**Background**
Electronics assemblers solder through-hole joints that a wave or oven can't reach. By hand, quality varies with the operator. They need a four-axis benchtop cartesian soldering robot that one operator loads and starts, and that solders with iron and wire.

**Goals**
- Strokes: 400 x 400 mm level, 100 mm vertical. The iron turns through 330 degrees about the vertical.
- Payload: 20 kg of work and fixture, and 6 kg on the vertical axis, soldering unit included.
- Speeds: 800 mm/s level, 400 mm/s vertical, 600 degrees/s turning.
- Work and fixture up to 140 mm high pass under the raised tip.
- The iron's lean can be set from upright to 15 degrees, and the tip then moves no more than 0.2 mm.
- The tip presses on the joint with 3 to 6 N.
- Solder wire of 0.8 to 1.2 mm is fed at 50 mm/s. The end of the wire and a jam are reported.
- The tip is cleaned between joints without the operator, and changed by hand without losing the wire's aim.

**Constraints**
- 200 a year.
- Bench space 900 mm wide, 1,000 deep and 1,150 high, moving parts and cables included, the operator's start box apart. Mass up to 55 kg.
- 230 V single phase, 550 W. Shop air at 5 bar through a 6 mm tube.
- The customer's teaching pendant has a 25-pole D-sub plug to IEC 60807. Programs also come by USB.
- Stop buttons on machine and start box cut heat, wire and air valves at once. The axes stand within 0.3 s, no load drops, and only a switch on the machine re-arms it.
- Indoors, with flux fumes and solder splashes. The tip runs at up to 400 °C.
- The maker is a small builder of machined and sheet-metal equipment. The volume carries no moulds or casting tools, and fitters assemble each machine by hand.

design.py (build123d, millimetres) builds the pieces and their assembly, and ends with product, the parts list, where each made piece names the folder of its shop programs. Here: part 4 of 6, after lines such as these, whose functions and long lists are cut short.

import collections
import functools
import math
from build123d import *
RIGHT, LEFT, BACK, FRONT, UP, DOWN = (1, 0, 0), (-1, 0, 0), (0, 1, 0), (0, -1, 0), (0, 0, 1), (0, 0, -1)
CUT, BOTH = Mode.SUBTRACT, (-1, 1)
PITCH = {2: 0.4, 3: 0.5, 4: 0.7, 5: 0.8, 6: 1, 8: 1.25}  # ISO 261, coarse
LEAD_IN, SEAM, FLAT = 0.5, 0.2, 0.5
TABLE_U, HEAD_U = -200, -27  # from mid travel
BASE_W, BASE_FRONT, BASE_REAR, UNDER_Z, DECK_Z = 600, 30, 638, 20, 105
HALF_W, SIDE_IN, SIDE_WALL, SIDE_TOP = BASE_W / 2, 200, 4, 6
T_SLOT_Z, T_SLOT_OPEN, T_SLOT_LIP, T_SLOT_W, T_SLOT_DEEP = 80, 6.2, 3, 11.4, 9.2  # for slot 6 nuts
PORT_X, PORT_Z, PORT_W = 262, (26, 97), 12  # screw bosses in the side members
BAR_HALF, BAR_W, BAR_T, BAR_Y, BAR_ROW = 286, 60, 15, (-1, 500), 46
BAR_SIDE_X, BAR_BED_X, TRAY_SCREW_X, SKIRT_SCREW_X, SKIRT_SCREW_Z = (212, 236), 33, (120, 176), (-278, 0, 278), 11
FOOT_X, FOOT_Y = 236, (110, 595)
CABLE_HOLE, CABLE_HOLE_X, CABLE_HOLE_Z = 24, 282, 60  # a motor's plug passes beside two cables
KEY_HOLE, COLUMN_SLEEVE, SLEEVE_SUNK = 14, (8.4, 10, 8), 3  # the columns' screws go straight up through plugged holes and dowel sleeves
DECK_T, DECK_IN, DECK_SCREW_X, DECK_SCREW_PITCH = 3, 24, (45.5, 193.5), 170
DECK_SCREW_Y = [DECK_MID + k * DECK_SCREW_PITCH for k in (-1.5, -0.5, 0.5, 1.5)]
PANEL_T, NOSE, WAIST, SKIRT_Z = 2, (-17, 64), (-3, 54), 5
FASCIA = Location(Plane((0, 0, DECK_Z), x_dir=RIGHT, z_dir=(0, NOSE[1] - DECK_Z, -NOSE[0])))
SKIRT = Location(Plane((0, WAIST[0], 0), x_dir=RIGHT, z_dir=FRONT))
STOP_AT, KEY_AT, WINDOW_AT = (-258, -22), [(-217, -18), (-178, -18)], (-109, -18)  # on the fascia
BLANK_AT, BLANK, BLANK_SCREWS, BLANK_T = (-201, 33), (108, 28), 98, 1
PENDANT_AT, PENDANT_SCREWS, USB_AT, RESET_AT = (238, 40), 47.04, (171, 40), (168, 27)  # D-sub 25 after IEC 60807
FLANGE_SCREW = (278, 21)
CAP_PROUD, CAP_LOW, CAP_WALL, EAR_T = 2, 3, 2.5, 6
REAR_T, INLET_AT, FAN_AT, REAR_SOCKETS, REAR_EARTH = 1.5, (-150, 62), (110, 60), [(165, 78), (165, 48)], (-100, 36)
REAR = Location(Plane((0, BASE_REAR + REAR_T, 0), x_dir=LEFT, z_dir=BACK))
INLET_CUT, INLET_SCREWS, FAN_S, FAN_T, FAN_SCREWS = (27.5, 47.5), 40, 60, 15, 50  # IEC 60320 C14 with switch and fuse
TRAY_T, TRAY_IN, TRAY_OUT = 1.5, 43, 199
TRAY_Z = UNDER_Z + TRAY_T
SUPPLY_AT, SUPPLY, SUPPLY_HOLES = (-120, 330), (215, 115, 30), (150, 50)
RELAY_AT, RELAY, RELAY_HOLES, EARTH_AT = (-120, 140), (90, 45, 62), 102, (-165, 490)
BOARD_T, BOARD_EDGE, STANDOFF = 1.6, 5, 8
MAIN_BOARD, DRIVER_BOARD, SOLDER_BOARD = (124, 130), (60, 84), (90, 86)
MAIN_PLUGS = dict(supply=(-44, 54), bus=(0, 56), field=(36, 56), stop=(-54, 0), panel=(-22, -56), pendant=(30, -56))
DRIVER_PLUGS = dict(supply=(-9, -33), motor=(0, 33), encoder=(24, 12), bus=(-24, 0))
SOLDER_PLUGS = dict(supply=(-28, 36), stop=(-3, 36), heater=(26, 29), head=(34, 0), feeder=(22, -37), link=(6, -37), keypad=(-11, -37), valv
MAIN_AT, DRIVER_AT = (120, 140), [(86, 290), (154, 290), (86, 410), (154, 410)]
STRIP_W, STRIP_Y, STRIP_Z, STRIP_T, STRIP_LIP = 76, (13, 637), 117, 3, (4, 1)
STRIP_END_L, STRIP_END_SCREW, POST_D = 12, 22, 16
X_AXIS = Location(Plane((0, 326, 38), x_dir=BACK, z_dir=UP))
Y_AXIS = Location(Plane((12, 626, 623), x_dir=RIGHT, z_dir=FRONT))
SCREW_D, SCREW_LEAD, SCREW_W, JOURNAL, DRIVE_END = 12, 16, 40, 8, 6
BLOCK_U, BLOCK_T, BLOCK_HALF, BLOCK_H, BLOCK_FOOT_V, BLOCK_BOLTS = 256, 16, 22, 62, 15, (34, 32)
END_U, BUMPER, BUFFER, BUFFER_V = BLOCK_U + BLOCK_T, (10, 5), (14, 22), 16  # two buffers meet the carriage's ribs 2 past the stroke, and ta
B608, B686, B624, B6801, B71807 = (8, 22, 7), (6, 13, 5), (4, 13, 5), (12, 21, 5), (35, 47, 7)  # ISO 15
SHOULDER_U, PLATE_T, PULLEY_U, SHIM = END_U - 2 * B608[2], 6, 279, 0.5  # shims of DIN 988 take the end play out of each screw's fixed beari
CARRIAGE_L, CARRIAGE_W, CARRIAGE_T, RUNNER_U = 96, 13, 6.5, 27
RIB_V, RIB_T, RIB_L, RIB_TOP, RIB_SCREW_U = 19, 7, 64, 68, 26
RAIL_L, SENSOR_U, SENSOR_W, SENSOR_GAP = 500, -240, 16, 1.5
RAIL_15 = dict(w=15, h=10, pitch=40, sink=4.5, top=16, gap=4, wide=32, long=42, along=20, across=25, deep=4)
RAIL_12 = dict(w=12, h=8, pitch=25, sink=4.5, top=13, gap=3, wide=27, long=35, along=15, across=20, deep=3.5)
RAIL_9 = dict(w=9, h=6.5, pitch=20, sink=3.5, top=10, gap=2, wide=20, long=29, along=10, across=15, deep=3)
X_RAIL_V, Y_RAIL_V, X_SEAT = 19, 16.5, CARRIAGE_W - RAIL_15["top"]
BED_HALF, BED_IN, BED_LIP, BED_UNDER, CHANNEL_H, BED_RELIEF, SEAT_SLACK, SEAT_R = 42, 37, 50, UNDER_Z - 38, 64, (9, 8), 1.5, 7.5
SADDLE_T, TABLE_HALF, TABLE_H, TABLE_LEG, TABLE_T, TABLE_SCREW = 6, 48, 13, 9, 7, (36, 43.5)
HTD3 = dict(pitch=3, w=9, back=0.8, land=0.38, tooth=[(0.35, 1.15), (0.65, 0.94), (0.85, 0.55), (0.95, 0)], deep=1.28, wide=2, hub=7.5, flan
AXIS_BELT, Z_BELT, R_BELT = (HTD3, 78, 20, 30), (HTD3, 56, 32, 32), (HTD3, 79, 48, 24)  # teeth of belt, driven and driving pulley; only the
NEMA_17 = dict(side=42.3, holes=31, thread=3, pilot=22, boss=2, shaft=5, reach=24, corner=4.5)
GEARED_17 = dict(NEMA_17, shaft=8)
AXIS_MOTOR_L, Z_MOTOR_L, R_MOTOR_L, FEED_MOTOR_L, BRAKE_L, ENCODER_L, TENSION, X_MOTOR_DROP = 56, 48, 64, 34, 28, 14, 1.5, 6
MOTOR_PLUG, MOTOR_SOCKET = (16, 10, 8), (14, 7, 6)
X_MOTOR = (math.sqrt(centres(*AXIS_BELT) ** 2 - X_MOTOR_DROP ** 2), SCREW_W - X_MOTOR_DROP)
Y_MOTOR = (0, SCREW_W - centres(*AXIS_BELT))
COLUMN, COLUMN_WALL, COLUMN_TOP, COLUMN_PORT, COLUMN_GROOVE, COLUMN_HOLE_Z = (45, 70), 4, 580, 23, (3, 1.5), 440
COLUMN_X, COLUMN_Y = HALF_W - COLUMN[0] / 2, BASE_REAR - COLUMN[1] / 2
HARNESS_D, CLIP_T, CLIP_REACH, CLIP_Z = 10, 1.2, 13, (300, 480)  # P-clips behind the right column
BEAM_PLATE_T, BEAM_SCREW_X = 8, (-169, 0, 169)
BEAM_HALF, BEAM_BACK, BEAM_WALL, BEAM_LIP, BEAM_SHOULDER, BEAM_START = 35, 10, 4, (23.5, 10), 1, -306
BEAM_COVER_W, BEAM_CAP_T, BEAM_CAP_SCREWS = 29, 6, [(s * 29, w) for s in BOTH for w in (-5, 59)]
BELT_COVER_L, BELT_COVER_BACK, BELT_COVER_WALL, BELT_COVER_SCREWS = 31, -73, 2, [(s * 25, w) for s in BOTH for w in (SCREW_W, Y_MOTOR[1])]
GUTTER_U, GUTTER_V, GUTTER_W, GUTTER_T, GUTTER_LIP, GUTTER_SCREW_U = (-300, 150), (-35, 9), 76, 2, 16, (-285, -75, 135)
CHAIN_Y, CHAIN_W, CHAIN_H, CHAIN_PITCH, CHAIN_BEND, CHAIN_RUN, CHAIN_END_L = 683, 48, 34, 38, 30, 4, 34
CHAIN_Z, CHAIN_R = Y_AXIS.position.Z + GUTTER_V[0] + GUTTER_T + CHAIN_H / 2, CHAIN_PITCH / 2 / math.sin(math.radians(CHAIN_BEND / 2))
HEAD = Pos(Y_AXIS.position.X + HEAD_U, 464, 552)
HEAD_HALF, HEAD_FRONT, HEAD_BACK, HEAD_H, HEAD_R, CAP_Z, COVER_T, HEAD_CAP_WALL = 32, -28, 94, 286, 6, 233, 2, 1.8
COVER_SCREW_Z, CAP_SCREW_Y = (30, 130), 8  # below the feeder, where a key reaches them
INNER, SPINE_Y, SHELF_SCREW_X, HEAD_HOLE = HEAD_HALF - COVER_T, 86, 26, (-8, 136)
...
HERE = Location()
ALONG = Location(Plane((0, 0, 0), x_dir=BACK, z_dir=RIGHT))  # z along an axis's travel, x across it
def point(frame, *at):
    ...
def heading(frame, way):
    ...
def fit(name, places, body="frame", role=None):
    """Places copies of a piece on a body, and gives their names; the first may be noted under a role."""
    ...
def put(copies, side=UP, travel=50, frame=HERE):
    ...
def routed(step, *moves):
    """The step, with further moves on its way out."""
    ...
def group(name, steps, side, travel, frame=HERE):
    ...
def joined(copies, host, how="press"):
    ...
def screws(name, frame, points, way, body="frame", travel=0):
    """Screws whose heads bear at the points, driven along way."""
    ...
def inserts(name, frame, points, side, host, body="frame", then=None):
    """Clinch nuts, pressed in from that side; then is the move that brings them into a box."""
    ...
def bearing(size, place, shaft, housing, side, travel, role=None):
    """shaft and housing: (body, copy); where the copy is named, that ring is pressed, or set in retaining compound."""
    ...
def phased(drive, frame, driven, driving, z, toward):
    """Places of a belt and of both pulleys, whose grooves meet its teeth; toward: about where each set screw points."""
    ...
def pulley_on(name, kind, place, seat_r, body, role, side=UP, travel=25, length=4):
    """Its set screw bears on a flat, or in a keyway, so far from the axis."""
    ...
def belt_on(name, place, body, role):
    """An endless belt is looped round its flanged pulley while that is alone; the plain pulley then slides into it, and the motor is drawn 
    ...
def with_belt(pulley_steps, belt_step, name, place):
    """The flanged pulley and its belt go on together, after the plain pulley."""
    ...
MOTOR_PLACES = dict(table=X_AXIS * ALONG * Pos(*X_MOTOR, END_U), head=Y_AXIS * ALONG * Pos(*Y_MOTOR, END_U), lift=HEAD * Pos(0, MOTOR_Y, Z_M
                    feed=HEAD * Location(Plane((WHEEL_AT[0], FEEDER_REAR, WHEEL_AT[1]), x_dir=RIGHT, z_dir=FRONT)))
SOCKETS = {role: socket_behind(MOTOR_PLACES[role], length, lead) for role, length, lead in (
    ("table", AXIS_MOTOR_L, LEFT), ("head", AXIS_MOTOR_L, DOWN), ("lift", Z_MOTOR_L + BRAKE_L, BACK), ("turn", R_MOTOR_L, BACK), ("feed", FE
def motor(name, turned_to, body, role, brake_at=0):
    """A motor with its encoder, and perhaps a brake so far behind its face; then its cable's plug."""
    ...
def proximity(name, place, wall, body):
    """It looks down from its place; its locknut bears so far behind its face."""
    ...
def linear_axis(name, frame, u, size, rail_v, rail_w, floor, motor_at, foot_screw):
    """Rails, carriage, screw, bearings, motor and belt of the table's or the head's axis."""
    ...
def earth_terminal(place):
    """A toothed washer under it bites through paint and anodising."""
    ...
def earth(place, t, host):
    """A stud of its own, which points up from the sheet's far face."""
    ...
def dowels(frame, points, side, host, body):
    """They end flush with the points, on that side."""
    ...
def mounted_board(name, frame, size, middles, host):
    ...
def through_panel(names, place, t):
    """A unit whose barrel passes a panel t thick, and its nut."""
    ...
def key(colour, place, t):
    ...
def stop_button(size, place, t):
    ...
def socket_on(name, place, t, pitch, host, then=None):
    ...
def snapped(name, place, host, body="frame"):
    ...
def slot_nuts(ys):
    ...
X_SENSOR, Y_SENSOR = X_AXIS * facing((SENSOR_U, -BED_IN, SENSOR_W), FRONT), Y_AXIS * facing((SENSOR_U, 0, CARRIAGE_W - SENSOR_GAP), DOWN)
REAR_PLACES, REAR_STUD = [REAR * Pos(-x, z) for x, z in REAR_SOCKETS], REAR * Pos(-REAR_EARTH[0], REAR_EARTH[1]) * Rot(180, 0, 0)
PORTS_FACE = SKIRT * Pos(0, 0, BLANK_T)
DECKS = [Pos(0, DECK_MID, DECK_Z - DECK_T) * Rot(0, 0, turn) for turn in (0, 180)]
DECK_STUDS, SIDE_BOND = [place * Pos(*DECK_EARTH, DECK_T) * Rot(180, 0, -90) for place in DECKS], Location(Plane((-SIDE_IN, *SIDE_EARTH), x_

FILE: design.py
def base():
    floor, bars, on_table = Pos(0, 0, UNDER_Z), [y + BAR_ROW for y in BAR_Y], X_AXIS * Pos(TABLE_U, 0, RIB_TOP)
    ports, ear_y = [(s * PORT_X, z) for s in BOTH for z in PORT_Z], BASE_FRONT - EAR_T
    members, pendant = ("Left side member-1", "Right side member-1"), PORTS_FACE * Pos(*PENDANT_AT)
    return [
        put(fit("Bed", X_AXIS)), *linear_axis("table", X_AXIS, TABLE_U, RAIL_15, X_RAIL_V, X_SEAT, BED_UNDER, X_MOTOR, "Cap screw M5x25"),
        *proximity("Home sensor", X_SENSOR, BED_HALF - BED_IN, "frame"),
        put(fit("Cross bar", [Pos(0, y, UNDER_Z - BAR_T) for y in BAR_Y]), DOWN, 20), screws("Countersunk screw M6x25", HERE, [(s * BAR_BED_X, y, UNDER_Z - BAR_T) for s in BOTH for y in bars], UP),
        *group("supply tray", [
            put(fit("Supply tray", floor)), inserts("Clinch nut M4", floor, [(*p, 0) for p in RELAY_SCREWS], DOWN, "Supply tray-1"), *earth(floor * Pos(*EARTH_AT), TRAY_T, "Supply tray-1"),
            put(fit("Drive supply", Pos(*SUPPLY_AT, TRAY_Z) * Rot(0, 0, -90)), UP, 40), screws("Button screw M4x5", floor, [(*p, 0) for p in SUPPLY_SCREWS], UP),
            put(fit("Safety relay", Pos(*RELAY_AT, TRAY_Z)), UP, 40), screws("Button screw M4x8", floor, [(*p, TRAY_T + 3) for p in RELAY_SCREWS], DOWN)], LEFT, 260),
        *group("board tray", [put(fit("Board tray", floor)), *mounted_board("Processor board", floor, MAIN_BOARD, [MAIN_AT], "Board tray-1"), *mounted_board("Driver board", floor, DRIVER_BOARD, DRIVER_AT, "Board tray-1")], RIGHT, 260),
        screws("Button screw M4x8", floor, [(s * x, y, TRAY_T) for s in BOTH for x in TRAY_SCREW_X for y in bars], DOWN),
        *group("left side member", [put(fit("Left side member", HERE)), *earth_terminal(SIDE_BOND), screws("Button screw M4x6", SIDE_BOND, [(0, 0, THIN_WASHER_T + WASHER_T)], DOWN)], UP, 100),
        put(fit("Right side member", HERE), UP, 100), screws("Countersunk screw M6x25", HERE, [(s * x, y, UNDER_Z - BAR_T) for s in BOTH for x in BAR_SIDE_X for y in bars], UP),
        put(fit("Foot", [floor * Pos(s * FOOT_X, y) for s in BOTH for y in FOOT_Y]), DOWN, 20), screws("Cap screw M6x16", floor, [(s * FOOT_X, y, -FOOT_SEAT) for s in BOTH for y in FOOT_Y], UP),
        routed(snapped("Grommet 24x4", facing((SIDE_IN, COLUMN_Y, CABLE_HOLE_Z), LEFT), "Right side member-1"), (0, 0, 60)), snapped("Grommet 24x6", Pos(CABLE_HOLE_X, COLUMN_Y, DECK_Z), "Right side member-1"),
        put(fit("Dowel sleeve", [Pos(*p, DECK_Z - SLEEVE_SUNK) for p in COLUMN_SCREWS]), UP, 10),
        put(fit("Left column", Pos(-COLUMN_X, COLUMN_Y, DECK_Z)) + fit("Right column", Pos(COLUMN_X, COLUMN_Y, DECK_Z))),
        screws("Cap screw M8x30", HERE, [(*p, DECK_Z - SIDE_TOP) for p in COLUMN_SCREWS], UP, travel=DECK_Z + 10),
        *[snapped("Hole plug", facing((*p, UNDER_Z), DOWN), members[p[0] > 0]) for p in COLUMN_SCREWS],
        snapped("Grommet 24x4", facing((COLUMN_X - COLUMN[0] / 2, COLUMN_Y, DECK_Z + COLUMN_HOLE_Z), LEFT), "Right column-1"),
        *slot_nuts([CLEANER.position.Y + y for y in SHELF_SCREW_Y] + [CONTROLLER.position.Y + y for y in HANGER_SLOT_Y]),
        *[step for s, side in zip(BOTH, ("Left", "Right")) for step in group(f"{side} cap", [
            put(fit(f"{side} corner cap", HERE)), inserts("Insert M3x4", HERE, [(s * FLANGE_SCREW[0], FLANGE_SCREW[1], DECK_Z - PANEL_T)], UP, f"{side} corner cap-1")], FRONT, 50)],
        screws("Cap screw M4x14", HERE, [(x, ear_y, z) for x, z in ports], BACK),
        *group("front panel", [
            put(fit("Front panel", HERE)), *stop_button("Large", FASCIA * Pos(*STOP_AT), PANEL_T), *[step for colour, at in zip(("Black", "Green"), KEY_AT) for step in key(colour, FASCIA * Pos(*at), PANEL_T)],
            snapped("Status display", FASCIA * Pos(*WINDOW_AT), "Front panel-1"), inserts("Clinch nut M3", SKIRT, [(*p, -PANEL_T) for p in SKIRT_PLATE_SCREWS], DOWN, "Front panel-1"),
            *group("connector plate", [
                put(fit("Connector plate", SKIRT)), *[snapped(name, PORTS_FACE * Pos(*at), "Connector plate-1") for name, at in (("USB socket", USB_AT), ("Reset switch", RESET_AT))],
                put(fit("Pendant socket", pendant * Pos(0, 0, -BLANK_T)), DOWN, 10, pendant), screws("Jack post", pendant, [(x, 0, 0) for x in span(PENDANT_SCREWS)], DOWN, travel=10)], FRONT, 20),
            put(fit("Blank plate", SKIRT * Pos(*BLANK_AT)), FRONT, 20), screws("Button screw M3x6", PORTS_FACE, [(*p, 0) for p in SKIRT_PLATE_SCREWS], DOWN)], FRONT, 70),
        screws("Button screw M3x8", SKIRT, [(x, SKIRT_SCREW_Z, 0) for x in SKIRT_SCREW_X], DOWN), screws("Button screw M3x6", HERE, [(s * FLANGE_SCREW[0], FLANGE_SCREW[1], DECK_Z) for s in BOTH], DOWN),
        *group("rear panel", [
            put(fit("Rear panel", REAR)), *socket_on("Mains inlet", REAR * Pos(-INLET_AT[0], INLET_AT[1]), REAR_T, INLET_SCREWS, "Rear panel-1"),
            put(fit("Fan", REAR * Pos(-FAN_AT[0], FAN_AT[1], -REAR_T - FAN_T)), FRONT, 40), screws("Button screw M4x10", REAR, [(-x, z, 0) for x, z in grid(FAN_SCREWS, FAN_SCREWS, FAN_AT)], DOWN),
            *[step for name, place in zip(("Start socket", "Link socket"), REAR_PLACES) for step in through_panel([name], place, REAR_T)], *earth(REAR_STUD, REAR_T, "Rear panel-1")], BACK, 50),
        screws("Button screw M4x10", REAR, [(*p, 0) for p in ports], DOWN),
        *[step for k, (place, stud) in enumerate(zip(DECKS, DECK_STUDS), 1) for step in group(f"deck {k}", [put(fit("Deck panel", place)), *earth(stud, DECK_T, f"Deck panel-{k}")], UP, 20)],
        screws("Countersunk screw M3x8", HERE, [(s * x, y, DECK_Z) for s in BOTH for x in DECK_SCREW_X for y in DECK_SCREW_Y], DOWN),
        put(fit("Saddle", on_table, "table"), UP, 20), screws("Countersunk screw M4x14", on_table, [(*p, SADDLE_T) for p in RIB_SCREWS], DOWN, "table"),
        put(fit("Strip post", [Pos(0, y, X_AXIS.position.Z + BLOCK_H) for y in STRIP_POSTS]), UP, 30),
        *group("cover strip", [put(fit("Cover strip", Pos(0, 0, STRIP_Z))), put(fit("Strip end", [Pos(0, y, DECK_Z) for y in STRIP_ENDS]), DOWN, 15),
                               screws("Countersunk screw M3x10", HERE, [(s * STRIP_END_SCREW, y, STRIP_Z) for s in BOTH for y in STRIP_ENDS], DOWN)], UP, 30),
        screws("Countersunk screw M3x25", HERE, [(0, y, STRIP_Z) for y in STRIP_POSTS], DOWN),
        put(fit("Table", on_table * Pos(0, 0, SADDLE_T), "table"), UP, 30), screws("Cap screw M3x12", on_table, [(*p, SADDLE_T + TABLE_H - 6.5) for p in TABLE_SCREWS], DOWN, "table")]


def carrier_end_on(name, place, body):
    return [put(fit(name, place, body), UP, 45), screws("Button screw M4x8", place, [(*p, 3 - CHAIN_H / 2) for p in CHAIN_END_HOLES], DOWN, body, 45)]


def carrier_links():
    """The place of each link, from the fixed end on: a run to the left, half a turn, and a run back."""
    place, links = Pos(CHAIN_X, CHAIN_Y, CHAIN_Z) * Rot(0, 0, 180), []
    for turn in CHAIN_TURNS:
        links.append(place * Rot(0, -turn, 0))
        place = links[-1] * Pos(CHAIN_PITCH, 0, 0)
    return links


CHAIN_TURNS = [*CHAIN_RUN * [0], CHAIN_BEND / 2, *(180 // CHAIN_BEND - 1) * [CHAIN_BEND], CHAIN_BEND / 2, *(CHAIN_RUN - 1) * [0]]
LINKS, CHAIN_START, CHAIN_END = carrier_links(), Pos(CHAIN_X, CHAIN_Y, CHAIN_Z), Pos(CHAIN_X, CHAIN_Y, CHAIN_Z + 2 * CHAIN_R)


def gantry():
    along, plate = Y_AXIS * ALONG, Pos(0, 0, COLUMN_TOP)
    return [
        put(fit("Beam plate", plate)), screws("Countersunk screw M8x25", plate, [(*p, BEAM_PLATE_T) for p in COLUMN_SCREWS], DOWN),
        *group("beam", [
            put(fit("Beam", Y_AXIS)), *linear_axis("head", Y_AXIS, HEAD_U, RAIL_12, Y_RAIL_V, 0, -BEAM_BACK, Y_MOTOR, "Cap screw M5x16"),
            *proximity("Home sensor", Y_SENSOR, BEAM_BACK + CARRIAGE_W - SENSOR_GAP, "frame"),
            put(fit("Beam cover", Y_AXIS), FRONT, 20), screws("Button screw M3x8", Y_AXIS, [(s * (BLOCK_U + BLOCK_T / 2), 0, CHANNEL_H) for s in BOTH], DOWN),
            put(fit("Beam cap", along * Pos(0, 0, BEAM_START - BEAM_CAP_T)), LEFT, 20), screws("Button screw M4x14", along, [(*p, BEAM_START - BEAM_CAP_T) for p in BEAM_CAP_SCREWS], UP),
            put(fit("Belt cover", along * Pos(0, 0, END_U)), RIGHT, 40), screws("Button screw M3x30", along, [(*p, END_U + BELT_COVER_L) for p in BELT_COVER_SCREWS], DOWN),
            *group("gutter", [put(fit("Carrier gutter", Y_AXIS)), inserts("Clinch nut M4", CHAIN_START, [(*p, -GUTTER_T - CHAIN_H / 2) for p in CHAIN_END_HOLES], DOWN, "Carrier gutter-1"),
                              *carrier_end_on("Carrier fixed end", CHAIN_START, "frame")], BACK, 40),
            screws("Button screw M4x8", Y_AXIS, [(u, 0, -BEAM_BACK - GUTTER_T) for u in GUTTER_SCREW_U], UP)], UP, 100),
        screws("Button screw M4x14", plate, [(*p, 0) for p in BEAM_PLATE_SCREWS], UP)]


def head():
    def on(at, z):
        return HEAD * Pos(*at, z)

    def fasten(z, host):
        return [dowels(HEAD, [(x, HEAD_BACK, at) for x, at in SHELF_DOWELS[z]], BACK, host, "head"), screws("Button screw M4x16", HEAD, [(x, HEAD_BACK, at) for x, at in SHELF_SCREWS[z]], FRONT, "head")]

    def spline_bearing(z):
        return bearing("71807", on(shaft, z), ("spline nut", None), ("head", None), UP, 22)

    shaft, motor_at, flat, motor_holes = (0, 0), (0, MOTOR_Y), NEMA_17["shaft"] / 2 - FLAT, grid(NEMA_17["holes"], NEMA_17["holes"], (0, MOTOR_Y))
    r_belt, large, small = phased(R_BELT, HEAD, shaft, (0, R_MOTOR_Y), R_PULLEY_Z, (SLEEVE_KEY_ANGLE, 270))
    z_belt, z_screw, z_motor = phased(Z_BELT, HEAD, Z_SCREW, motor_at, Z_PULLEY_Z, (270, 0))
    hub_up = z_screw * Pos(0, 0, 2 * (HTD3["hub"] + HTD3["flange"]) + HTD3["face"]) * Rot(180, 0, 0)  # the screw's pulley is turned over, so that the belt runs within 20 of the motor's face
    low, sleeve = LIFT_Z[1] - 2 * B6801[2], large * Pos(0, 0, -R_PULLEY_Z)
    flag = sleeve * Rot(0, 0, FLAG_ANGLE - SLEEVE_KEY_ANGLE)
    return [*group("head", [
        *group("spline housing", [
            put(fit("Spline housing", HEAD, "head")), spline_bearing(R_BEARING_Z[0]), *[put(fit(name, on(shaft, R_BEARING_Z[0] + B71807[2]), body), UP, 15) for name, body in (("Bearing spacer", "head"), ("Spline spacer", "spline nut"))],
            spline_bearing(R_BEARING_Z[1]),
            screws("Keeper screw M3x6", HEAD, [(*p, HOUSING_Z[1]) for p in R_KEEPERS], DOWN, "head"), put(fit("Spline sleeve", sleeve, "spline nut"), DOWN, 60), put(fit("Spline nut", HEAD, "spline nut"), UP, 55),
            put(fit("Spline spacer", on(shaft, HOUSING_Z[1]), "spline nut"), UP, 40), put(fit("Pulley 48", large, "spline nut", "spline pulley"), UP, 35), put(fit("Preload nut", on(shaft, PRELOAD_NUT_Z), "spline nut"), UP, 15),
            screws("Set screw M3x8", large, [(SPLINE_NUT_D / 2 - KEYWAY[1] + 8, 0, HTD3["hub"] / 2)], LEFT, "spline nut"),
            put(fit("Home collar", flag, "spline nut"), UP, 20), screws("Cap screw M3x5", flag, [(SPLINE_NUT_D / 2 + 5, 0, sum(FLAG_Z) / 2)], LEFT, "spline nut"), belt_on("Spline belt", r_belt, "head", "spline belt"),
            *group("turn motor", [
                put(fit("Turn motor bracket", HEAD, "head")), *motor("Turn motor", small * Pos(0, 0, R_MOTOR_Z - R_PULLEY_Z) * Rot(180, 0, 0), "head", "turn"),
                screws("Countersunk screw M3x8", HEAD, [(*p, R_MOTOR_Z - R_BRACKET_T) for p in R_MOTOR_SCREWS], UP, "head", 35), *pulley_on("Pulley 24", HTD3, small, GEARED_17["shaft"] / 2 - FLAT, "turn rotor", "turn motor pulley", DOWN)], UP, 40),
            put(fit("Washer M4", [HEAD * facing((*p, 0), DOWN) for p in R_BRACKET_SCREWS], "head"), DOWN, 5), screws("Cap screw M4x30", HEAD, [(*p, -WASHER_T) for p in R_BRACKET_SCREWS], UP, "head")], UP, 10),
        put(fit("Back plate", HEAD, "head"), BACK, 20), *fasten(HOUSING_Z, "Spline housing-1"),
        *group("middle plate", [
            put(fit("Middle plate", HEAD, "head")), put(joined(fit("Stop pin", on(R_STOP, FLAG_Z[0]), "head"), "Middle plate-1"), UP, 30),
            put(fit("Bumper", on(Z_BUMPER, MIDDLE_Z[1]), "head", "lower bumper"), UP, 12), *proximity("Turn sensor", on(R_SENSOR, R_SENSOR_Z), MIDDLE_Z[1] - R_SENSOR_Z, "head")], UP, 210),
        *fasten(MIDDLE_Z, "Middle plate-1"),
        put(joined(fit("Guide rod", on(GUIDE, MIDDLE_Z[1] - GUIDE_IN), "head"), "Middle plate-1", "glue"), UP, 190),
        *group("lift block", [
            put(fit("Lift block", HEAD, "lift")), put(fit("Guide bush", on(GUIDE, LIFT_Z[1] - GUIDE_BUSH[1]), "lift"), UP, 30), screws("Keeper screw M3x6", HEAD, [(*GUIDE_KEEPER, LIFT_Z[1])], DOWN, "lift"),
            *[bearing("6801", on(shaft, low + k * B6801[2]), ("quill", None), ("lift", "Lift block-1", "glue"), UP, 15) for k in (0, 1)],
            put(fit("Spline shaft", HEAD, "quill"), DOWN, 45), put(fit("Locknut spacer", on(shaft, LIFT_Z[1]), "quill"), UP, 12), put(fit("Shaft locknut", on(shaft, LIFT_Z[1] + LOCKNUT_SPACER[2]), "quill"), UP, 12),
            put(fit("Lift ball screw", z_screw * Pos(0, 0, -Z_PULLEY_Z), "lift screw") + fit("Lift ball nut", on(Z_SCREW, LIFT_Z[1]), "lift"), UP, 160),
            screws("Cap screw M3x12", HEAD, [(*p, LIFT_Z[1] + Z_NUT_FLANGE[2]) for p in Z_NUT_SCREWS], DOWN, "lift"),
            bearing("686", on(Z_SCREW, MIDDLE_Z[1] - B686[2]), ("lift screw", "Lift ball screw-1"), ("head", None), DOWN, 10)], UP, 300),
        *group("top plate", [
            put(fit("Top plate", HEAD, "head")), put(fit("Bumper", on(shaft, TOP_Z[0]) * Rot(180, 0, 0), "head", "upper bumper"), DOWN, 12), *proximity("Home sensor", on(Z_SENSOR, Z_SENSOR_Z), TOP_Z[1] - Z_SENSOR_Z, "head"),
            *motor("Lift motor", z_motor * Pos(0, 0, Z_MOTOR_Z - Z_PULLEY_Z), "head", "lift", Z_MOTOR_L),
            screws("Cap screw M3x8", HEAD, [(*p, TOP_Z[1]) for p in motor_holes], DOWN, "head")], UP, 130),
        *fasten(TOP_Z, "Top plate-1"), put(fit("Shim ring", on(Z_SCREW, Z_SHOULDER - SHIM), "head"), UP, 45), *[bearing("708", on(Z_SCREW, Z_SHOULDER + k * B608[2]), ("lift screw", None), ("head", None), UP, 45) for k in (0, 1)],
        screws("Keeper screw M3x6", HEAD, [(*p, TOP_Z[1]) for p in Z_KEEPERS], DOWN, "head"), put(fit("Locknut M8x1", on(Z_SCREW, TOP_Z[1]), "lift screw"), UP, 30),
        *pulley_on("Lift motor pulley", HTD3, z_motor, flat, "lift rotor", "lift motor pulley"),
        *with_belt(pulley_on("Lift screw pulley", HTD3, hub_up, DRIVE_END / 2 - FLAT, "lift screw", "lift screw pulley", DOWN), belt_on("Lift belt", z_belt, "head", "lift belt"), "lift belt", z_screw),
        snapped("Grommet 24x8", HEAD * facing((HEAD_HOLE[0], HEAD_BACK, HEAD_HOLE[1]), BACK), "Back plate-1", "head")], FRONT, 150),
        *[routed(screws("Cap screw M4x16", HEAD, [(x, SPINE_Y, z) for x, z in HEAD_SCREWS if x * s > 0], BACK, "head", 18), (s * 30, 0, 0)) for s in BOTH],
        *group("carrier arm", [put(fit("Carrier arm", HEAD, "head")), *carrier_end_on("Carrier moving end", CHAIN_END, "head")], BACK, 20),
        screws("Cap screw M4x10", HEAD, [(x, HEAD_BACK + ARM_T, z) for x, z in ARM_SCREWS], FRONT, "head"),
        *[{"put": fit("Carrier link", link, f"link {k + 1}"), "in_place": "opened"} for k, link in enumerate(LINKS)],
        put(fit("Head cover", HEAD, "head"), FRONT, 130), put(fit("Head cap", HEAD, "head"), UP, 55),
        *[screws("Button screw M3x6", HEAD, [*[(s * HEAD_HALF, COVER_SCREW_Y, z) for z in COVER_SCREW_Z], (s * HEAD_HALF, CAP_SCREW_Y, sum(TOP_Z) / 2)], (-s, 0, 0), "head") for s in BOTH]]


NEEDLE = IRON * Rot(0, -NEEDLE_ANGLE, 0)
AIR_INLETS = [IRON * Location(Plane((CYLINDER_T[1], ROD_N, s), x_dir=FRONT, z_dir=RIGHT)) for s in CYLINDER_PORTS]

def iron_unit():
    disc, swivel, on_base = TOOL * Pos(0, 0, DISC_Z), NEEDLE * Location(Plane((0, 0, SWIVEL_AT), x_dir=RIGHT, z_dir=BACK)), (lambda s: IRON * Location(Plane((SLIDE_AT, SLIDE_N[0], s), x_dir=UP, z_dir=FRONT)))
    stem, rod_r, pivot = IRON * Pos(SLIDE_AT, ROD_N, 0), NEEDLE_ROD_D / 2, IRON * Pos(0, NEEDLE_ROD_N, 0)
    stop, collar = pivot * Pos(0, 0, HOLDER_S[1]) * Rot(0, 0, -NEEDLE_SWING / 2), pivot * Pos(0, 0, HOLDER_S[0] - GAP - NEEDLE_COLLAR[2])
    return [
        put(fit("Hub", disc, "quill"), DOWN, 45), screws("Set screw M5x6", disc, [(SHAFT_FLAT - SPLINE_D / 2 - 6, 0, z) for z in HUB_SCREW_Z], RIGHT, "quill"),
        *group("cable disc", [put(fit("Cable disc", disc, "quill")), put(fit("Tool post", TOOL, "quill"), DOWN, 10), put(fit("Washer M4", [disc * Pos(*p) for p in TOOL_POST_SCREWS], "quill"), UP, 5),
                              screws("Button screw M4x16", disc, [(*p, WASHER_T) for p in TOOL_POST_SCREWS], DOWN, "quill")], DOWN, 30),
        screws("Countersunk screw M5x16", disc, [(0, 0, -DISC_T)], UP, "quill"), screws("Countersunk screw M3x12", disc, [(*p, -DISC_T) for p in HUB_SCREWS], UP, "quill"),
        dowels(TOOL, [(x, ARC_Y[0], z) for x, z in ARC_DOWELS], FRONT, "Tool post-1", "quill"),
        put(fit("Arc bracket", TOOL, "quill"), FRONT, 20), screws("Countersunk screw M4x16", TOOL, [(x, ARC_Y[0], z) for x, z in ARC_SCREWS], BACK, "quill"),
        *group("iron slide", [
            put(fit("Slide base", IRON, "slide")), put(fit("Rail 9", on_base(SLIDE_RAIL_S), "slide"), FRONT, 10),
            screws("Cap screw M3x8", on_base(SLIDE_RAIL_S), [(u, 0, RAIL_9["h"] - RAIL_9["sink"]) for u in rail_holes(RAIL_9, SLIDE_RAIL_L)], DOWN, "slide"),
            put(fit("Runner 9", on_base(HOLDER_MID), "iron"), DOWN, 60, IRON), put(fit("Cylinder body", IRON, "slide") + fit("Cylinder piston", stem, "piston"), FRONT, 30),
            screws("Cap screw M3x30", IRON, [(x, CYLINDER_N[0], s) for x, s in CYLINDER_BOLTS], BACK, "slide"), put(fit("Speed elbow", AIR_INLETS, "slide"), RIGHT, 8, IRON),
            *group("iron holder", [put(fit("Iron holder", IRON, "iron")), put(fit("Contact spring", stem * Pos(0, 0, HOLDER_S[1] - SPRING_SEAT[1]), "iron"), UP, 15, IRON)], DOWN, 60, IRON),
            screws("Cap screw M3x12", IRON, [(x, HOLDER_N[0] + HOLDER_SUNK, s) for x, s in HOLDER_SCREWS], BACK, "iron"), screws("Shoulder screw 4x25", stem, [(0, 0, ROD_END_S)], UP, "piston", STEM_L + 10),
            put(fit("Barrel", IRON, "iron"), DOWN, 70, IRON), screws("Button screw M3x6", IRON, [(1.5 - HOLDER_D / 2, 0, HOLDER_MID)], RIGHT, "iron"), put(fit("Handle", IRON, "iron"), UP, 90, IRON),
            put(fit("Cartridge socket", IRON, "iron"), UP, 70, IRON), put(fit("Iron plug", IRON, "iron"), UP, 12, IRON),
            put([copy for name in ("Tip", "Heater", "Cold stem") for copy in fit(name, IRON, "iron")], DOWN, 90, IRON), put(fit("Sleeve nut", IRON, "iron"), DOWN, 60, IRON),
            *group("needle rod", [put(fit("Needle stop", stop, "needle")), put(fit("Needle rod", pivot * Pos(0, 0, HOLDER_S[1] + NEEDLE_STOP[1] - NEEDLE_ROD_L), "needle"), DOWN, 10, IRON),
                                  screws("Set screw M3x4", stop, [(0, -rod_r - 4, NEEDLE_STOP[1] / 2)], BACK, "needle")], UP, 100, IRON),
            put(fit("Set collar", collar, "needle"), DOWN, 65, IRON), screws("Set screw M3x4", collar, [(0, -rod_r - 4, NEEDLE_COLLAR[2] / 2)], BACK, "needle"),
            *group("needle", [
                put(fit("Needle swivel", swivel, "needle")), put(fit("Needle", NEEDLE, "needle"), UP, 40, NEEDLE), screws("Set screw M3x4", swivel, [(0, 0, NEEDLE_D / 2 + 4)], DOWN, "needle"),
                put(fit("Needle arm", IRON, "needle"), FRONT, 15), screws("Set screw M3x4", IRON, [(SWIVEL[0] - rod_r - 4 + 0.02, NEEDLE_ROD_N, SWIVEL[1])], RIGHT, "needle")], DOWN, 60, IRON),
            screws("Set screw M3x4", IRON, [(rod_r + 4, NEEDLE_ROD_N, SWIVEL[1])], LEFT, "needle"), screws("Thumb screw M3x6", pivot, [(0, -rod_r - 6, HOLDER_MID)], BACK, "iron")], FRONT, 130),
        put(fit("Washer M4", [IRON * facing((x, ARC_Y[1], s), BACK) for x, s in LOCK_SCREWS], "slide", "tilt washer"), BACK, 5), screws("Cap screw M4x14", IRON, [(x, ARC_Y[1] + WASHER_T, s) for x, s in LOCK_SCREWS], FRONT, "slide")]


def on_feeder(at, y, way=BACK):
    return HEAD * Location(Plane((at[0], y, at[1]), x_dir=RIGHT, z_dir=way))


HEAD_VALVE, STAND_WALL = on_feeder(VALVE_AT, FEEDER_Y[1], FRONT), CONTROLLER * ALONG
STAND_VALVE, KNOB_AXIS = STAND_WALL * Pos(*STAND_VALVE_AT, CASE_T) * Rot(0, 0, 90), HEAD * facing((LEVER_TOE, LEVER_MID, KNOB_Z), RIGHT)


def valve_on(name, place, body, fitting_name, ports):
    return [*group(name.lower(), [put(fit(name, place, body)), *[put(fit(fitting_name, place * port, body), UP, 8, place * port) for port in ports]], UP, 80, place),
            screws("Cap screw M3x25", place, [(*p, VALVE[1]) for p in valve_screws((0, 0))], DOWN, body)]


def feeder():
    (low, top), roller, wheel = FEEDER_Z, on_feeder((ROLLER_X, WHEEL_AT[1]), WIRE_Y - B624[2] / 2), on_feeder(WHEEL_AT, 0)
    spindle, hinge = HEAD * Location(Plane((0, WIRE_Y, SPINDLE_Z), x_dir=DOWN, z_dir=RIGHT)), on_feeder(DOOR_SCREWS[1], FEEDER_Y[0], FRONT)
    collars, spigot = [spindle * Pos(0, 0, x) * Rot(0, turn, 90) for x, turn in zip(COLLAR_X, (0, 180))], SPOOL_POST_X - SPIGOT_D / 2 + 0.02
    return [*group("feeder", [
        put(fit("Feeder bracket", HEAD, "head")), snapped("Grommet 8x3", on_feeder(WIRE_SWITCH_LEAD, FEEDER_REAR), "Feeder bracket-1", "head"),
        *group("feed motor", [*motor("Feed motor", MOTOR_PLACES["feed"], "head", "feed"), put(fit("Feed wheel", wheel, "feed rotor"), FRONT, 20),
                              screws("Set screw M3x4", wheel, [(NEMA_17["shaft"] / 2 - FLAT + 4, 0, sum(WHEEL_Y[1:]) / 2)], LEFT, "feed rotor")], BACK, 40),
        put(fit("Feeder body", HEAD, "head"), FRONT, 40), screws("Countersunk screw M3x12", HEAD, [(x, FEEDER_FLOOR, z) for x, z in FEED_MOTOR_SCREWS], BACK, "head"),
        put(fit("Wire switch", on_feeder(WIRE_SWITCH_AT, FEEDER_FLOOR, FRONT), "head"), FRONT, 30), screws("Cap screw M2x10", HEAD, [(x, FEEDER_FLOOR - WIRE_SWITCH[2], z) for x, z in WIRE_SWITCH_SCREWS], BACK, "head", 32),
        *group("lever", [
            put(fit("Feeder lever", HEAD, "lever")), screws("Set screw M3x12", HEAD, [(LEVER_HEEL - TRIP_SCREW_OUT + TRIP_SCREW_L, LEVER_MID, KNOB_Z)], LEFT, "lever"),
            put(fit("Roller washer", roller * Pos(0, 0, B624[2]), "lever"), FRONT, 10), bearing("624", roller, ("lever", None), ("roller", None), DOWN, 10), screws("Button screw M4x12", roller, [(0, 0, 0)], UP, "lever")], FRONT, 40),
        screws("Pivot screw 4x6", HEAD, [(LEVER_PIVOT[0], FEEDER_FLOOR, LEVER_PIVOT[1])], BACK, "head", 35),
        put(fit("Lever spring", KNOB_AXIS, "lever"), FRONT, 30), put(fit("Force knob", KNOB_AXIS * Pos(0, 0, KNOB_TIP - LEVER_TOE), "head"), RIGHT, 15),
        *[put(fit("Wire guide", HEAD * facing((WIRE_X, WIRE_Y, z), way), "head"), way, 45) for z, way in ((top, UP), (low, DOWN))],
        put(fit("Feeder door", HEAD, "head"), FRONT, 10), put(fit("Wave washer M4", hinge * Pos(0, 0, DOOR_T), "head"), FRONT, 5), screws("Pivot screw 4x6", hinge, [(0, 0, -DOOR_PIVOT_SUNK)], DOWN, "head", 15),
        screws("Thumb screw M3x6", HEAD, [(DOOR_SCREWS[0][0], FEEDER_Y[0] - DOOR_T, DOOR_SCREWS[0][1])], BACK, "head"),
        put(fit("Junction box", [on_feeder(at, FEEDER_REAR) for at in JUNCTION_AT], "head"), BACK, 50), screws("Cap screw M3x8", HEAD, [(x, FEEDER_REAR + 5, z) for x, z in JUNCTION_SCREWS], FRONT, "head", 35),
        *valve_on("Slide valve", HEAD_VALVE, "head", "Fitting", SLIDE_PORTS), put(fit("Spool post", HEAD * Pos(SPOOL_POST_X, WIRE_Y, top), "head"), UP, 15),
        put(fit("Spool spindle", spindle, "head"), UP, 15), screws("Set screw M5x6", spindle, [(0, 0, spigot - 6)], UP, "head", 20),
        *[step for collar in collars for step in (put(fit("Spool collar", collar, "head"), DOWN, 15, collar), screws("Set screw M4x6", collar, [(SPINDLE_D / 2 + 6, 0, 4)], LEFT, "head"))]], RIGHT, 60),
        screws("Cap screw M4x10", HEAD, [(x, HEAD_BACK + FEEDER_PLATE_T, z) for x, z in FEEDER_PLATE_SCREWS], FRONT, "head")]


JETS = [(name, CLEANER * ALONG * Pos(*at, CLEANER_SIZE[0]), length, turn) for name, at, length, turn in (("Curtain jet", CURTAIN_AT, CURTAIN_L, 0), ("Tip jet", NOZZLE_AT, NOZZLE_L, 90))]


def cleaner():
    t, knob = HOOD_T, (CLEANER_SIZE[0] / 2, CLEANER_KNOB_Z)
    return [*group("cleaner", [
        put(fit("Cleaner hood", CLEANER)), inserts("Clinch nut M3", CLEANER, [(knob[0], BIN_T + t, knob[1])], BACK, "Cleaner hood-1"),
        *[step for name, place, length, turn in JETS for step in (put(fit(name, place), RIGHT, 20), put(fit("Locknut M12x1", place * Pos(0, 0, -t - 6)), LEFT, 20), put(fit("Elbow 4", place * Pos(0, 0, length) * Rot(0, 0, turn)), RIGHT, 8))],
        *group("shelf", [put(fit("Cleaner shelf", CLEANER)), inserts("Clinch nut M3", CLEANER, [(*p, -SHELF_T) for p in CLEANER_SCREWS], DOWN, "Cleaner shelf-1")], DOWN, 20),
        screws("Button screw M3x6", CLEANER, [(*p, t) for p in CLEANER_SCREWS], DOWN), put(fit("Cleaner bin", CLEANER), LEFT, 80), screws("Thumb screw M3x6", CLEANER, [(knob[0], 0, knob[1])], BACK)], RIGHT, 130),
        screws("Button screw M5x10", CLEANER, [(SHELF_EDGE + SHELF_T, y, SHELF_SLOT_Z) for y in SHELF_SCREW_Y], LEFT)]


def panel(at, y, way):
    return CONTROLLER * Location(Plane((at[0], y, at[1]), x_dir=RIGHT if way == FRONT else LEFT, z_dir=way))


REGULATOR, CASE_PLACES = CONTROLLER * Pos(*REGULATOR_AT), [panel(at, CASE_Y[1], BACK) for at in CASE_SOCKETS]
REGULATOR_PORTS = [REGULATOR * Location(Plane((s * 18, 0, 0), x_dir=way, z_dir=(s, 0, 0))) for s, way in zip(BOTH, (UP, DOWN))]


def lid_nuts(y, z, host):
    holes = lid_screws(y, z)
    return [inserts("Clinch nut M3", STAND_WALL, [(*p, CASE_W - 2 * CASE_T) for p in pair], DOWN, host, then=[(0, s * 20, 0), (30, 0, 0)]) for s, pair in ((1, holes[:2]), (-1, holes[2:]))]


def controller():
    t, display, throttle = CASE_T, panel((CASE_W / 2, DISPLAY_Z), CASE_Y[0], FRONT), panel(THROTTLE_AT, STAND_Y[0], FRONT)
    lids = [(STAND_Y, STAND_Z), (CASE_Y, CASE_Z)]
    return [*group("stand", [
        put(fit("Stand", CONTROLLER)), *lid_nuts(*lids[0], "Stand-1"), inserts("Clinch nut M3", STAND_WALL, [(*p, 0) for p in STAND_VALVE_SCREWS], DOWN, "Stand-1"),
        inserts("Clinch nut M3", CONTROLLER, [(x, t, z) for x, z in REGULATOR_HOLES], BACK, "Stand-1", then=[(0, 20, 0), (CASE_W, 0, 0)]), inserts("Clinch nut M4", CONTROLLER, [(*p, STAND_Z[1] - t) for p in CASE_FEET], DOWN, "Stand-1", then=[(CASE_W, 0, 0)]),
        *earth(STAND_WALL * Pos(*STAND_EARTH), t, "Stand-1"), *mounted_board("Solder board", STAND_WALL, SOLDER_BOARD, [SOLDER_BOARD_AT], "Stand-1"), *valve_on("Blow valve", STAND_VALVE, "frame", "Double elbow", BLOW_PORTS),
        *socket_on("Mains inlet", panel((CASE_W / 2, STAND_INLET_Z), STAND_Y[1], BACK), t, INLET_SCREWS, "Stand-1", [(0, -20, 0), (CASE_W, 0, 0)]),
        *[snapped("Grommet 8x1", place, "Stand-1") for place in (*[panel(at, STAND_Y[0], FRONT) for at in AIR_HOLES], panel(AIR_OUT, STAND_Y[1], BACK))], snapped("Grommet 22x1", CONTROLLER * Pos(*RISER[:2], STAND_Z[1]), "Stand-1"),
        put(fit("Throttle", throttle), FRONT, 30), put(fit("Throttle nut", throttle * Pos(0, 0, -t - 3)), BACK, 28),
        *group("regulator", [*[put(fit(f"Regulator {part}", REGULATOR), side, 12) for part, side in (("body", UP), ("knob", UP), ("bowl", DOWN), ("drain", DOWN))], put(fit("Regulator gauge", REGULATOR * facing((0, -18, -3), FRONT)), FRONT, 10),
                             *[put(fit(name, place), UP, 8, place) for name, place in zip(("Elbow 6", "Elbow 4"), REGULATOR_PORTS)]], FRONT, 20),
        screws("Button screw M3x6", CONTROLLER, [(x, -2, z) for x, z in REGULATOR_HOLES], BACK),
        put(joined(fit("Stick-on foot", [CONTROLLER * Pos(*p, STAND_Z[0]) for p in grid(CASE_W - 24, STAND_Y[1] - 24, (CASE_W / 2, STAND_Y[1] / 2))]), "Stand-1", "glue"), DOWN, 6),
        put(fit("Hanger", CONTROLLER), LEFT, 10)], RIGHT, 60),
        screws("Button screw M5x12", STAND_WALL, [(y, T_SLOT_Z, t) for y in HANGER_SLOT_Y], DOWN, travel=85),
        *group("controller case", [
            put(fit("Controller case", CONTROLLER)), *lid_nuts(*lids[1], "Controller case-1"), *earth(STAND_WALL * Pos(*CASE_EARTH) * Rot(0, 0, -90), t, "Controller case-1"),
            put(fit("Heater supply", STAND_WALL * Pos(*HEATER_SUPPLY_AT, t) * Rot(0, 0, 90)), UP, 180), screws("Button screw M3x3", STAND_WALL, [(*p, 0) for p in HEATER_SUPPLY_SCREWS], UP),
            snapped("Controller display", display, "Controller case-1"), put(joined(fit("Controller keypad", display * Pos(0, 0, 4)), "Controller display-1", "glue"), FRONT, 35),
            put(fit("Switch plate", panel((CASE_W / 2, SWITCH_PLATE_Z), CASE_Y[0], FRONT)), FRONT, 10),
            *[step for at in SWITCHES for step in key("Orange", panel(at, CASE_Y[0] - SWITCH_PLATE_T, FRONT), t + SWITCH_PLATE_T)],
            *[step for name, place in zip(("Link socket", "Cable socket"), CASE_PLACES) for step in through_panel([name], place, t)]], UP, 20),
        screws("Button screw M4x6", CONTROLLER, [(*p, CASE_Z[0] + t) for p in CASE_FEET], DOWN),
        put(fit("Stand lid", CONTROLLER), RIGHT, 10), put(fit("Controller lid", CONTROLLER), RIGHT, 80), screws("Button screw M3x5", STAND_WALL, [(*p, CASE_W) for lid in lids for p in lid_screws(*lid)], DOWN)]


GLAND = START * facing((START_BOX[0] / 2, 0, GLAND_Z), RIGHT)


def start_box():
    top, bosses = START_BOX[2], grid(*START_SCREWS)
    return group("start box", [
        put(fit("Start box", START)), inserts("Insert M3x4", START, [(*p, START_BASE_T) for p in bosses], DOWN, "Start box-1"),
        put(fit("Gland", GLAND), UP, 12, GLAND), put(fit("Gland nut", GLAND * Pos(0, 0, -START_WALL - 5)), DOWN, 8, GLAND),
        put(fit("Key frame", START * Pos(START_KEY_U[1], 0, top)), UP, 10),
        *[step for colour, u in zip(("Green", "Red", "Orange"), START_KEY_U) for step in key(colour, START * Pos(u, 0, top + KEY_FRAME[2]), START_WALL + KEY_FRAME[2])], *stop_button("Small", START * Pos(START_STOP_U, 0, top), START_WALL),
        put(fit("Start base", START), DOWN, 10), screws("Countersunk screw M3x8", START, [(*p, 0) for p in bosses], UP)], UP, 60)


def plugs_and_clips():
    clips = [Location(Plane((COLUMN_X, BASE_REAR, z), x_dir=LEFT, z_dir=BACK)) for z in CLIP_Z]
    return [put(fit("Link plug", [REAR_PLACES[1], CASE_PLACES[0]]) + fit("Cable plug", CASE_PLACES[1]), BACK, 15), put(fit("P-clip", clips), BACK, 15),
            screws("Button screw M4x8", HERE, [point(clip, CLIP_REACH, 0, 2 * CLIP_T) for clip in clips], FRONT), put(fit("Start plug", START_PLUG)),
            {"put": fit("Cable tie", [Pos(*LOOP[k]) * Rot(0, lean, 0) for k, lean in LOOP_TIES.items()], "head"), "in_place": "tied"}]


# Every screw and threaded piece that turns or rides on an axis gets medium threadlocker, and the iron's hot threads get anti-seize; neither is listed
ORDER = [*base(), *gantry(), *head(), *iron_unit(), *feeder(), *cleaner(), *controller(), *start_box(), *plugs_and_clips()]


# ---------------------------------------------------------------- The product

EXTRUDED, BAR, SHEET, GALVANISED, STAINLESS, TURNED = "aluminium 6063-T6", "aluminium 6061-T6", "aluminium 5052-H32", "galvanised steel DX51D", "stainless steel 304", "stainless steel 303"
SILVER, BARE, STEEL, GREY, SLATE = "anodised aluminium", "aluminium", "stainless steel", "#b9bdc6 paint", "#a3adc0 paint"


def thread(d, low, top, pitch=None, male=True):
    return {"male": male, "d": d, "pitch": pitch or PITCH[d], "from": [0, 0, low], "to": [0, 0, top]}


def taps(points, way, m, depth):
    return [{"male": False, "d": m, "pitch": PITCH[m], "from": list(p), "to": [c + depth * w for c, w in zip(p, way)]} for p in points]


def runner_taps(size):
    return taps([(*p, size["top"]) for p in grid(size["along"], size["across"])], DOWN, 3, size["deep"])


def motor_taps(frame):
    return taps([(*p, 0) for p in grid(frame["holes"], frame["holes"])], DOWN, frame["thread"], 2 * frame["thread"] - 1)


def port_taps(ports):
    return [tap for port in ports for tap in taps([point(port, 0, 0, 0)], heading(port, DOWN), 5, 5)]


def made(folder, material, finish, threads=()):
    return {"folder": folder, "material": material, "finish": finish, **({"threads": threads} if threads else {})}


def unit(name, material, finish, grams, threads=()):
    return {"bought": name, "material": material, "finish": finish, "grams": grams, **({"threads": threads} if threads else {})}


def pulley_entry(teeth, bore, grams, flanged=True):
    return unit(f"timing pulley HTD 3M, {teeth} teeth, {HTD3['w']} mm belt, bore {bore}, {'flanged' if flanged else 'no flanges'}", "aluminium 6061", BARE, grams, taps([(bore / 2, 0, HTD3["hub"] / 2)], RIGHT, 3, (hub_d(bore) - bore) / 2))


def belt_entry(drive, grams):
    kind, teeth = drive[:2]
    return {**unit(f"timing belt round-tooth {kind['pitch']} mm, {kind['w']} wide, endless, {kind['pitch'] * teeth} long, {teeth} teeth", "rubber", "black rubber", grams), "flexible": True}


def joint(name, kind, on, moves, frame, at, axis, limits=None, **more):
    return {"name": name, "type": kind, "on": on, "moves": moves, "at": point(frame, *at), "axis": heading(frame, axis), **({"range": limits} if limits else {}), **more}


def spin(body, on, frame, at, axis):
    return joint(body, "hinge", on, body, frame, at, axis)


def by_belt(follows, drive, first, second, belt_role):
    return {"follows": follows, "drive": drive, "between": [ROLES[first], ROLES[second]], "belt": ROLES[belt_role]}


def stepper(name, role, rated, peak, speed, **more):
    return {"joint": name, "by": [ROLES[f"{role} stator"], ROLES[f"{role} rotor"]], "rated": rated, "peak": peak, "speed": speed, **more}


BARREL_THREADS = [thread(16, -11, 0, 1)]
AXES = [("X", "table", X_AXIS, TABLE_U, X_MOTOR), ("Y", "head", Y_AXIS, HEAD_U, Y_MOTOR)]


def run(frame, body, *points):
    return [(body, Vector(point(frame, *p))) for p in points]


def cable(d, finish, *runs):
    """A cable that is laid straight from corner to corner, and bent round each."""
    stops, through = [stop for each in runs for stop in each], []
    legs = [b - a for (_, a), (_, b) in zip(stops, stops[1:])]
    bends = [0, *[3.5 * d * math.tan(math.radians(a.get_angle(b)) / 2) for a, b in zip(legs, legs[1:])], 0]
    for (first, a), (second, b), leg, start, end in zip(stops, stops[1:], legs, bends, bends[1:]):
        way, room = leg.normalized(), min(1, (leg.length - 1) / (start + end + 0.01))
        through += [[first, a + way * start * room, way], [second, b - way * end * room, way]]
    return {"d": d, "finish": finish, "through": [[body, [round(c, 2) for c in at], [round(c, 3) for c in way]] for body, at, way in through]}


def twin(finish, *runs, lay=cable):
    return [lay(1.6, finish, *[[(body, at + Vector(s, s, s) * 0.7) for body, at in each] for each in runs]) for s in BOTH]


def hanging(d, finish, *runs):
    """A cable or tube that hangs in a free curve through its points."""
    stops = [stop for each in runs for stop in each]
    ways = [((p - a).normalized() + (b - p).normalized()).normalized() for (_, a), (_, p), (_, b) in zip(stops, stops[1:], stops[2:])]
    ways = [(stops[1][1] - stops[0][1]).normalized(), *ways, (stops[-1][1] - stops[-2][1]).normalized()]
    return {"d": d, "finish": finish, "through": [[body, [round(c, 2) for c in at], [round(c, 3) for c in way]] for (body, at), way in zip(stops, ways)]}


def fixed(*points):
    return run(HERE, "frame", *points)


def plug(plugs, name, at, rise, frame=Pos(0, 0, UNDER_Z)):
    """Straight up from a board's plug."""
    return run(frame, "frame", *[(at[0] + plugs[name][0], at[1] + plugs[name][1], STANDOFF + BOARD_T + z) for z in (0, rise)])


def up_the_column(x, y, z):
    """From the board bay through the right side member and column, and out under the beam; the cables lie side by side."""
    return fixed((SIDE_IN - 22, COLUMN_Y + y, CABLE_HOLE_Z + z), (CABLE_HOLE_X - z, COLUMN_Y + y, CABLE_HOLE_Z + z), (CABLE_HOLE_X - z, COLUMN_Y + y, DECK_Z + COLUMN_HOLE_Z - z), (x, COLUMN_Y + y, DECK_Z + COLUMN_HOLE_Z - z))


def in_carrier(d, finish, before, y, z, after):
    """A cable that comes along the gutter, runs through the carrier, y and z off its middle, and goes on in the head."""
    links = [[f"link {k + 1}", point(link, CHAIN_PITCH / 2, -y, z), heading(link, RIGHT)] for k, link in enumerate(LINKS)]
    first, last = cable(d, finish, *before, run(CHAIN_START, "frame", (CHAIN_END_L + 30, y, z), (5, y, z))), after(run(CHAIN_END, "head", (5, y, -z), (CHAIN_END_L + 4, y, -z)))
    return {**first, "through": first["through"] + links + last["through"]}


def to_motor(role, body, reach):
    return run(SOCKETS[role], body, *[(x, 0, MOTOR_PLUG[2] / 2) for x in (reach, 0)])


def head_cable(name, d, driver, y, z, lane, side, role):
    feed = [plug(DRIVER_PLUGS, name, DRIVER_AT[driver], 40), fixed((150 + 20 * side, 560, 68)), up_the_column(228 - 7 * side, y, z), fixed((215 - 7 * side, CHAIN_Y + lane, 560), (150, CHAIN_Y + lane, CHAIN_Z))]
    hole_x, hole_z = HEAD_HOLE[0] + 4 * side, HEAD_HOLE[1]
    return in_carrier(d, BLACK, feed, lane, 0, lambda start: cable(d, BLACK, start, run(HEAD, "head", (38 + 7 * side, CHAIN_ARM_Y + lane, CHAIN_END.position.Z - HEAD.position.Z), (38 + 7 * side, 160 - 8 * side, hole_z + 14), (hole_x, 135 - 8 * side, hole_z), (hole_x, SPINE_Y - 3, hole_z)), to_motor(role, "head", 5)))


def on_head(*points):
    return run(HERE, "head", *points)


def in_stand(*points):
    return run(CONTROLLER, "frame", *points)


def solder_plug(name, rise):
    return plug(SOLDER_PLUGS, name, SOLDER_BOARD_AT, rise, STAND_WALL)


def behind(place, *depths):
    return run(place, "frame", *[(0, 0, -depth) for depth in depths])


def from_elbow(place, body, *reach, outlet=0):
    return run(place, body, *[(x, 0, ELBOW_AXIS[outlet]) for x in (ELBOW_REACH, *reach)])


def from_slide_valve(port, *reach):
    return run(HEAD_VALVE * SLIDE_PORTS[port], "head", *[(0, 0, FITTING_L + z) for z in (0, *reach)])


def from_blow_valve(port, outlet, reach):
    return from_elbow(STAND_VALVE * BLOW_PORTS[port], "frame", reach, outlet=outlet)


def through_wall(at, *ys):
    return in_stand(*[(at[0], y, at[1]) for y in ys])

def over_the_head(d, before, after, beside=0):
    """From behind the controller up the right column, through the carrier, and in a loop over the head. The air tube is tied on so far beside the harness, and has its own lane in the carrier."""
    clipped, x = BASE_REAR + CLIP_T + HARNESS_D / 2, COLUMN_X + beside
    rise = fixed((x, 790, 230), (x, clipped, 230), (x, clipped, 536 + beside), (205, CHAIN_Y + 10 + beside, 566), (150, CHAIN_Y + 10, CHAIN_Z + 4 - beside))
    loop = on_head(*[(u, v + beside, w) for u, v, w in LOOP])
    return in_carrier(d, BLACK, [*before, rise], 10, 4 - beside, lambda start: hanging(d, BLACK, start, loop, *after))


def from_terminal(place, t, *points):
    """From the barrel of an earth terminal, which lies so far above its place."""
    return run(place, "frame", *[(x, y, t + 2.5 + z) for x, y, z in ((16, 0, 0), (28, 0, 0), *points)])


def to_relay(x, y, z):
    return fixed((x, 70, z), (x, RELAY_AT[1] + y, z), (x, RELAY_AT[1] + y, RELAY_TERMINAL))


def from_junction(k, end, *reach):
    return run(on_feeder(JUNCTION_AT[k], FEEDER_REAR), "head", *[(0, -end * (JUNCTION[2] / 2 + 8 + y), JUNCTION[1] / 2) for y in (0, *reach)])


BLACK, WHITE, WIRE, RED, EARTH = "black rubber", "white plastic", "grey plastic", "red plastic", "green plastic"
SUPPLY_END, SUPPLY_TERMINAL, RELAY_TERMINAL = SUPPLY_AT[1] + SUPPLY[0] / 2 - 7, TRAY_Z + SUPPLY[2] / 2, TRAY_Z + RELAY[2] - 20
CORES = [("motor", 6), ("encoder", 3)]
PLUG_END, CROSSING_Y, HEATER_TERMINAL = CABLE_PLUG_Z[2], (14, 613), HEATER_SUPPLY_AT[1] - HEATER_SUPPLY[0] / 2 + 7
BASE_INLET, STAND_INLET = REAR * Pos(-INLET_AT[0], INLET_AT[1]), panel((CASE_W / 2, STAND_INLET_Z), STAND_Y[1], BACK)
JET_ELBOWS = [place * Pos(0, 0, length) * Rot(0, 0, turn) for _, place, length, turn in JETS]
TRAY_STUD = Pos(*EARTH_AT, UNDER_Z)

# Supply rails
#   230 V, 2 A: the base's fused, switched inlet feeds the drive supply. Earth leads go from its pin to studs on the tray and the rear panel, and on to both deck panels and the left side member.
#   24 V, 14.6 A from the drive supply: to the safety relay and the processor board (1.2 A), which feeds the drivers' logic, encoders and home sensors along the bus, so that a stop loses no position.
#   24 V switched, 12 A peak, from the safety relay's delayed contact: to the four driver boards' motor stages and the brake. A clamp on each board takes the braking energy at 26.3 V.
#   230 V, 1 A: the controller's own inlet feeds the heater supply. Earth leads go to a stud in the stand and one in the case, and from there by the harness, the iron's plug and the cartridge's stem to the tip. Masked faces bond the lids.
#   24 V, 8.3 A from the heater supply: to the solder board, where only the logic and the display stay on it (1 A fuse).
#   24 V switched, 8 A: from the solder board by the link to an instant contact of the safety relay, and back to the heater, the feed motor's driver and, behind a 0.5 A fuse, both valves.
# Stop circuit
#   Both stop buttons and the pendant's stop and enabling contacts lie in series in the relay's two channels; the black mode switch bridges the pendant's in automatic. Only the reset switch on the front re-arms the relay.
#   A stop cuts heater, wire feed and valves at once: the jets shut, and the slide valve's spring lets the air lift the iron off the work, which dumping the air would not.
#   The second instant contact tells the processor, which brakes the axes (20 kg from top speed in 0.2 s). After 0.3 s the delayed contact cuts them whatever it does, and the brake falls.
# Loads and inputs
#   Table motor (2.8 A) and its encoder: driver board 1, by the cable that crosses behind the bed; its home sensor: the same board, by a lead of its own.
#   Head motor (2.8 A), its encoder and home sensor: driver board 2, by a cable up the right column.
#   Lift motor (2.8 A), its brake (0.3 A), encoder and home sensor: driver board 3, by a cable up the column and through the carrier.
#   Turn motor (1.3 A), its encoder and home sensor: driver board 4, likewise.
#   Each cable ends in one keyed plug on its motor. A home sensor only picks the motor's turn; the zero is the encoder's next index pulse.
#   Fan, front keys, display, USB and the pendant's data: processor board. Start box: rear socket 1, keys to the processor board and stop button to the relay. Link: rear socket 2, bus from that board and the relay's contact.
#   Heater (6.3 A), thermocouple (type K alloy all the way), feed motor (0.8 A), its encoder, wire switch and slide valve: solder board, by the harness of 16 cores through the carrier, the loop over the head and both junction boxes.
#   Blow valve, controller display, its keypad and the two orange keys: solder board.
CABLES = [
    cable(6, BLACK, behind(BASE_INLET, 26), fixed((INLET_AT[0], 560, INLET_AT[1]), (-150, SUPPLY_END, INLET_AT[1]), (-150, SUPPLY_END, SUPPLY_TERMINAL))),
    cable(2.5, EARTH, behind(BASE_INLET * Pos(8, -14), 26, 80), fixed((EARTH_AT[0] + 34, EARTH_AT[1], 48), (EARTH_AT[0] + 30, EARTH_AT[1], TRAY_Z + 3), (EARTH_AT[0] + 16, EARTH_AT[1], TRAY_Z + 2))),
    cable(2.5, EARTH, run(REAR_STUD, "frame", (16, 0, REAR_T + 2), (28, 0, REAR_T + 2), (28, -4, 44)), behind(BASE_INLET * Pos(8, -14), 44, 26)),
    cable(5, RED, fixed((-100, SUPPLY_END, SUPPLY_TERMINAL), (-100, SUPPLY_END, 86), (-81, 200, 86), (-81, RELAY_AT[1] + 12, 86), (-81, RELAY_AT[1] + 12, RELAY_TERMINAL))),
    cable(4, RED, fixed((-80, SUPPLY_END, SUPPLY_TERMINAL), (-80, SUPPLY_END, 76), (-60, 380, 76), (-58, CROSSING_Y[0], 76), (60, CROSSING_Y[0], 76), (60, 150, 76)), plug(MAIN_PLUGS, "supply", MAIN_AT, 46)[::-1]),
    cable(5, RED, fixed((-81, RELAY_AT[1] - 12, RELAY_TERMINAL), (-81, RELAY_AT[1] - 12, 88), (-81, CROSSING_Y[0], 88), (72, CROSSING_Y[0], 88), (72, 200, 88)), plug(DRIVER_PLUGS, "supply", DRIVER_AT[0], 58)[::-1]),
    *[cable(4, RED, plug(DRIVER_PLUGS, "supply", DRIVER_AT[a], 30), plug(DRIVER_PLUGS, "supply", DRIVER_AT[b], 30)[::-1]) for a, b in ((0, 1), (1, 3), (3, 2))],
    cable(3, WIRE, plug(MAIN_PLUGS, "bus", MAIN_AT, 22), plug(DRIVER_PLUGS, "bus", DRIVER_AT[1], 22)[::-1]),
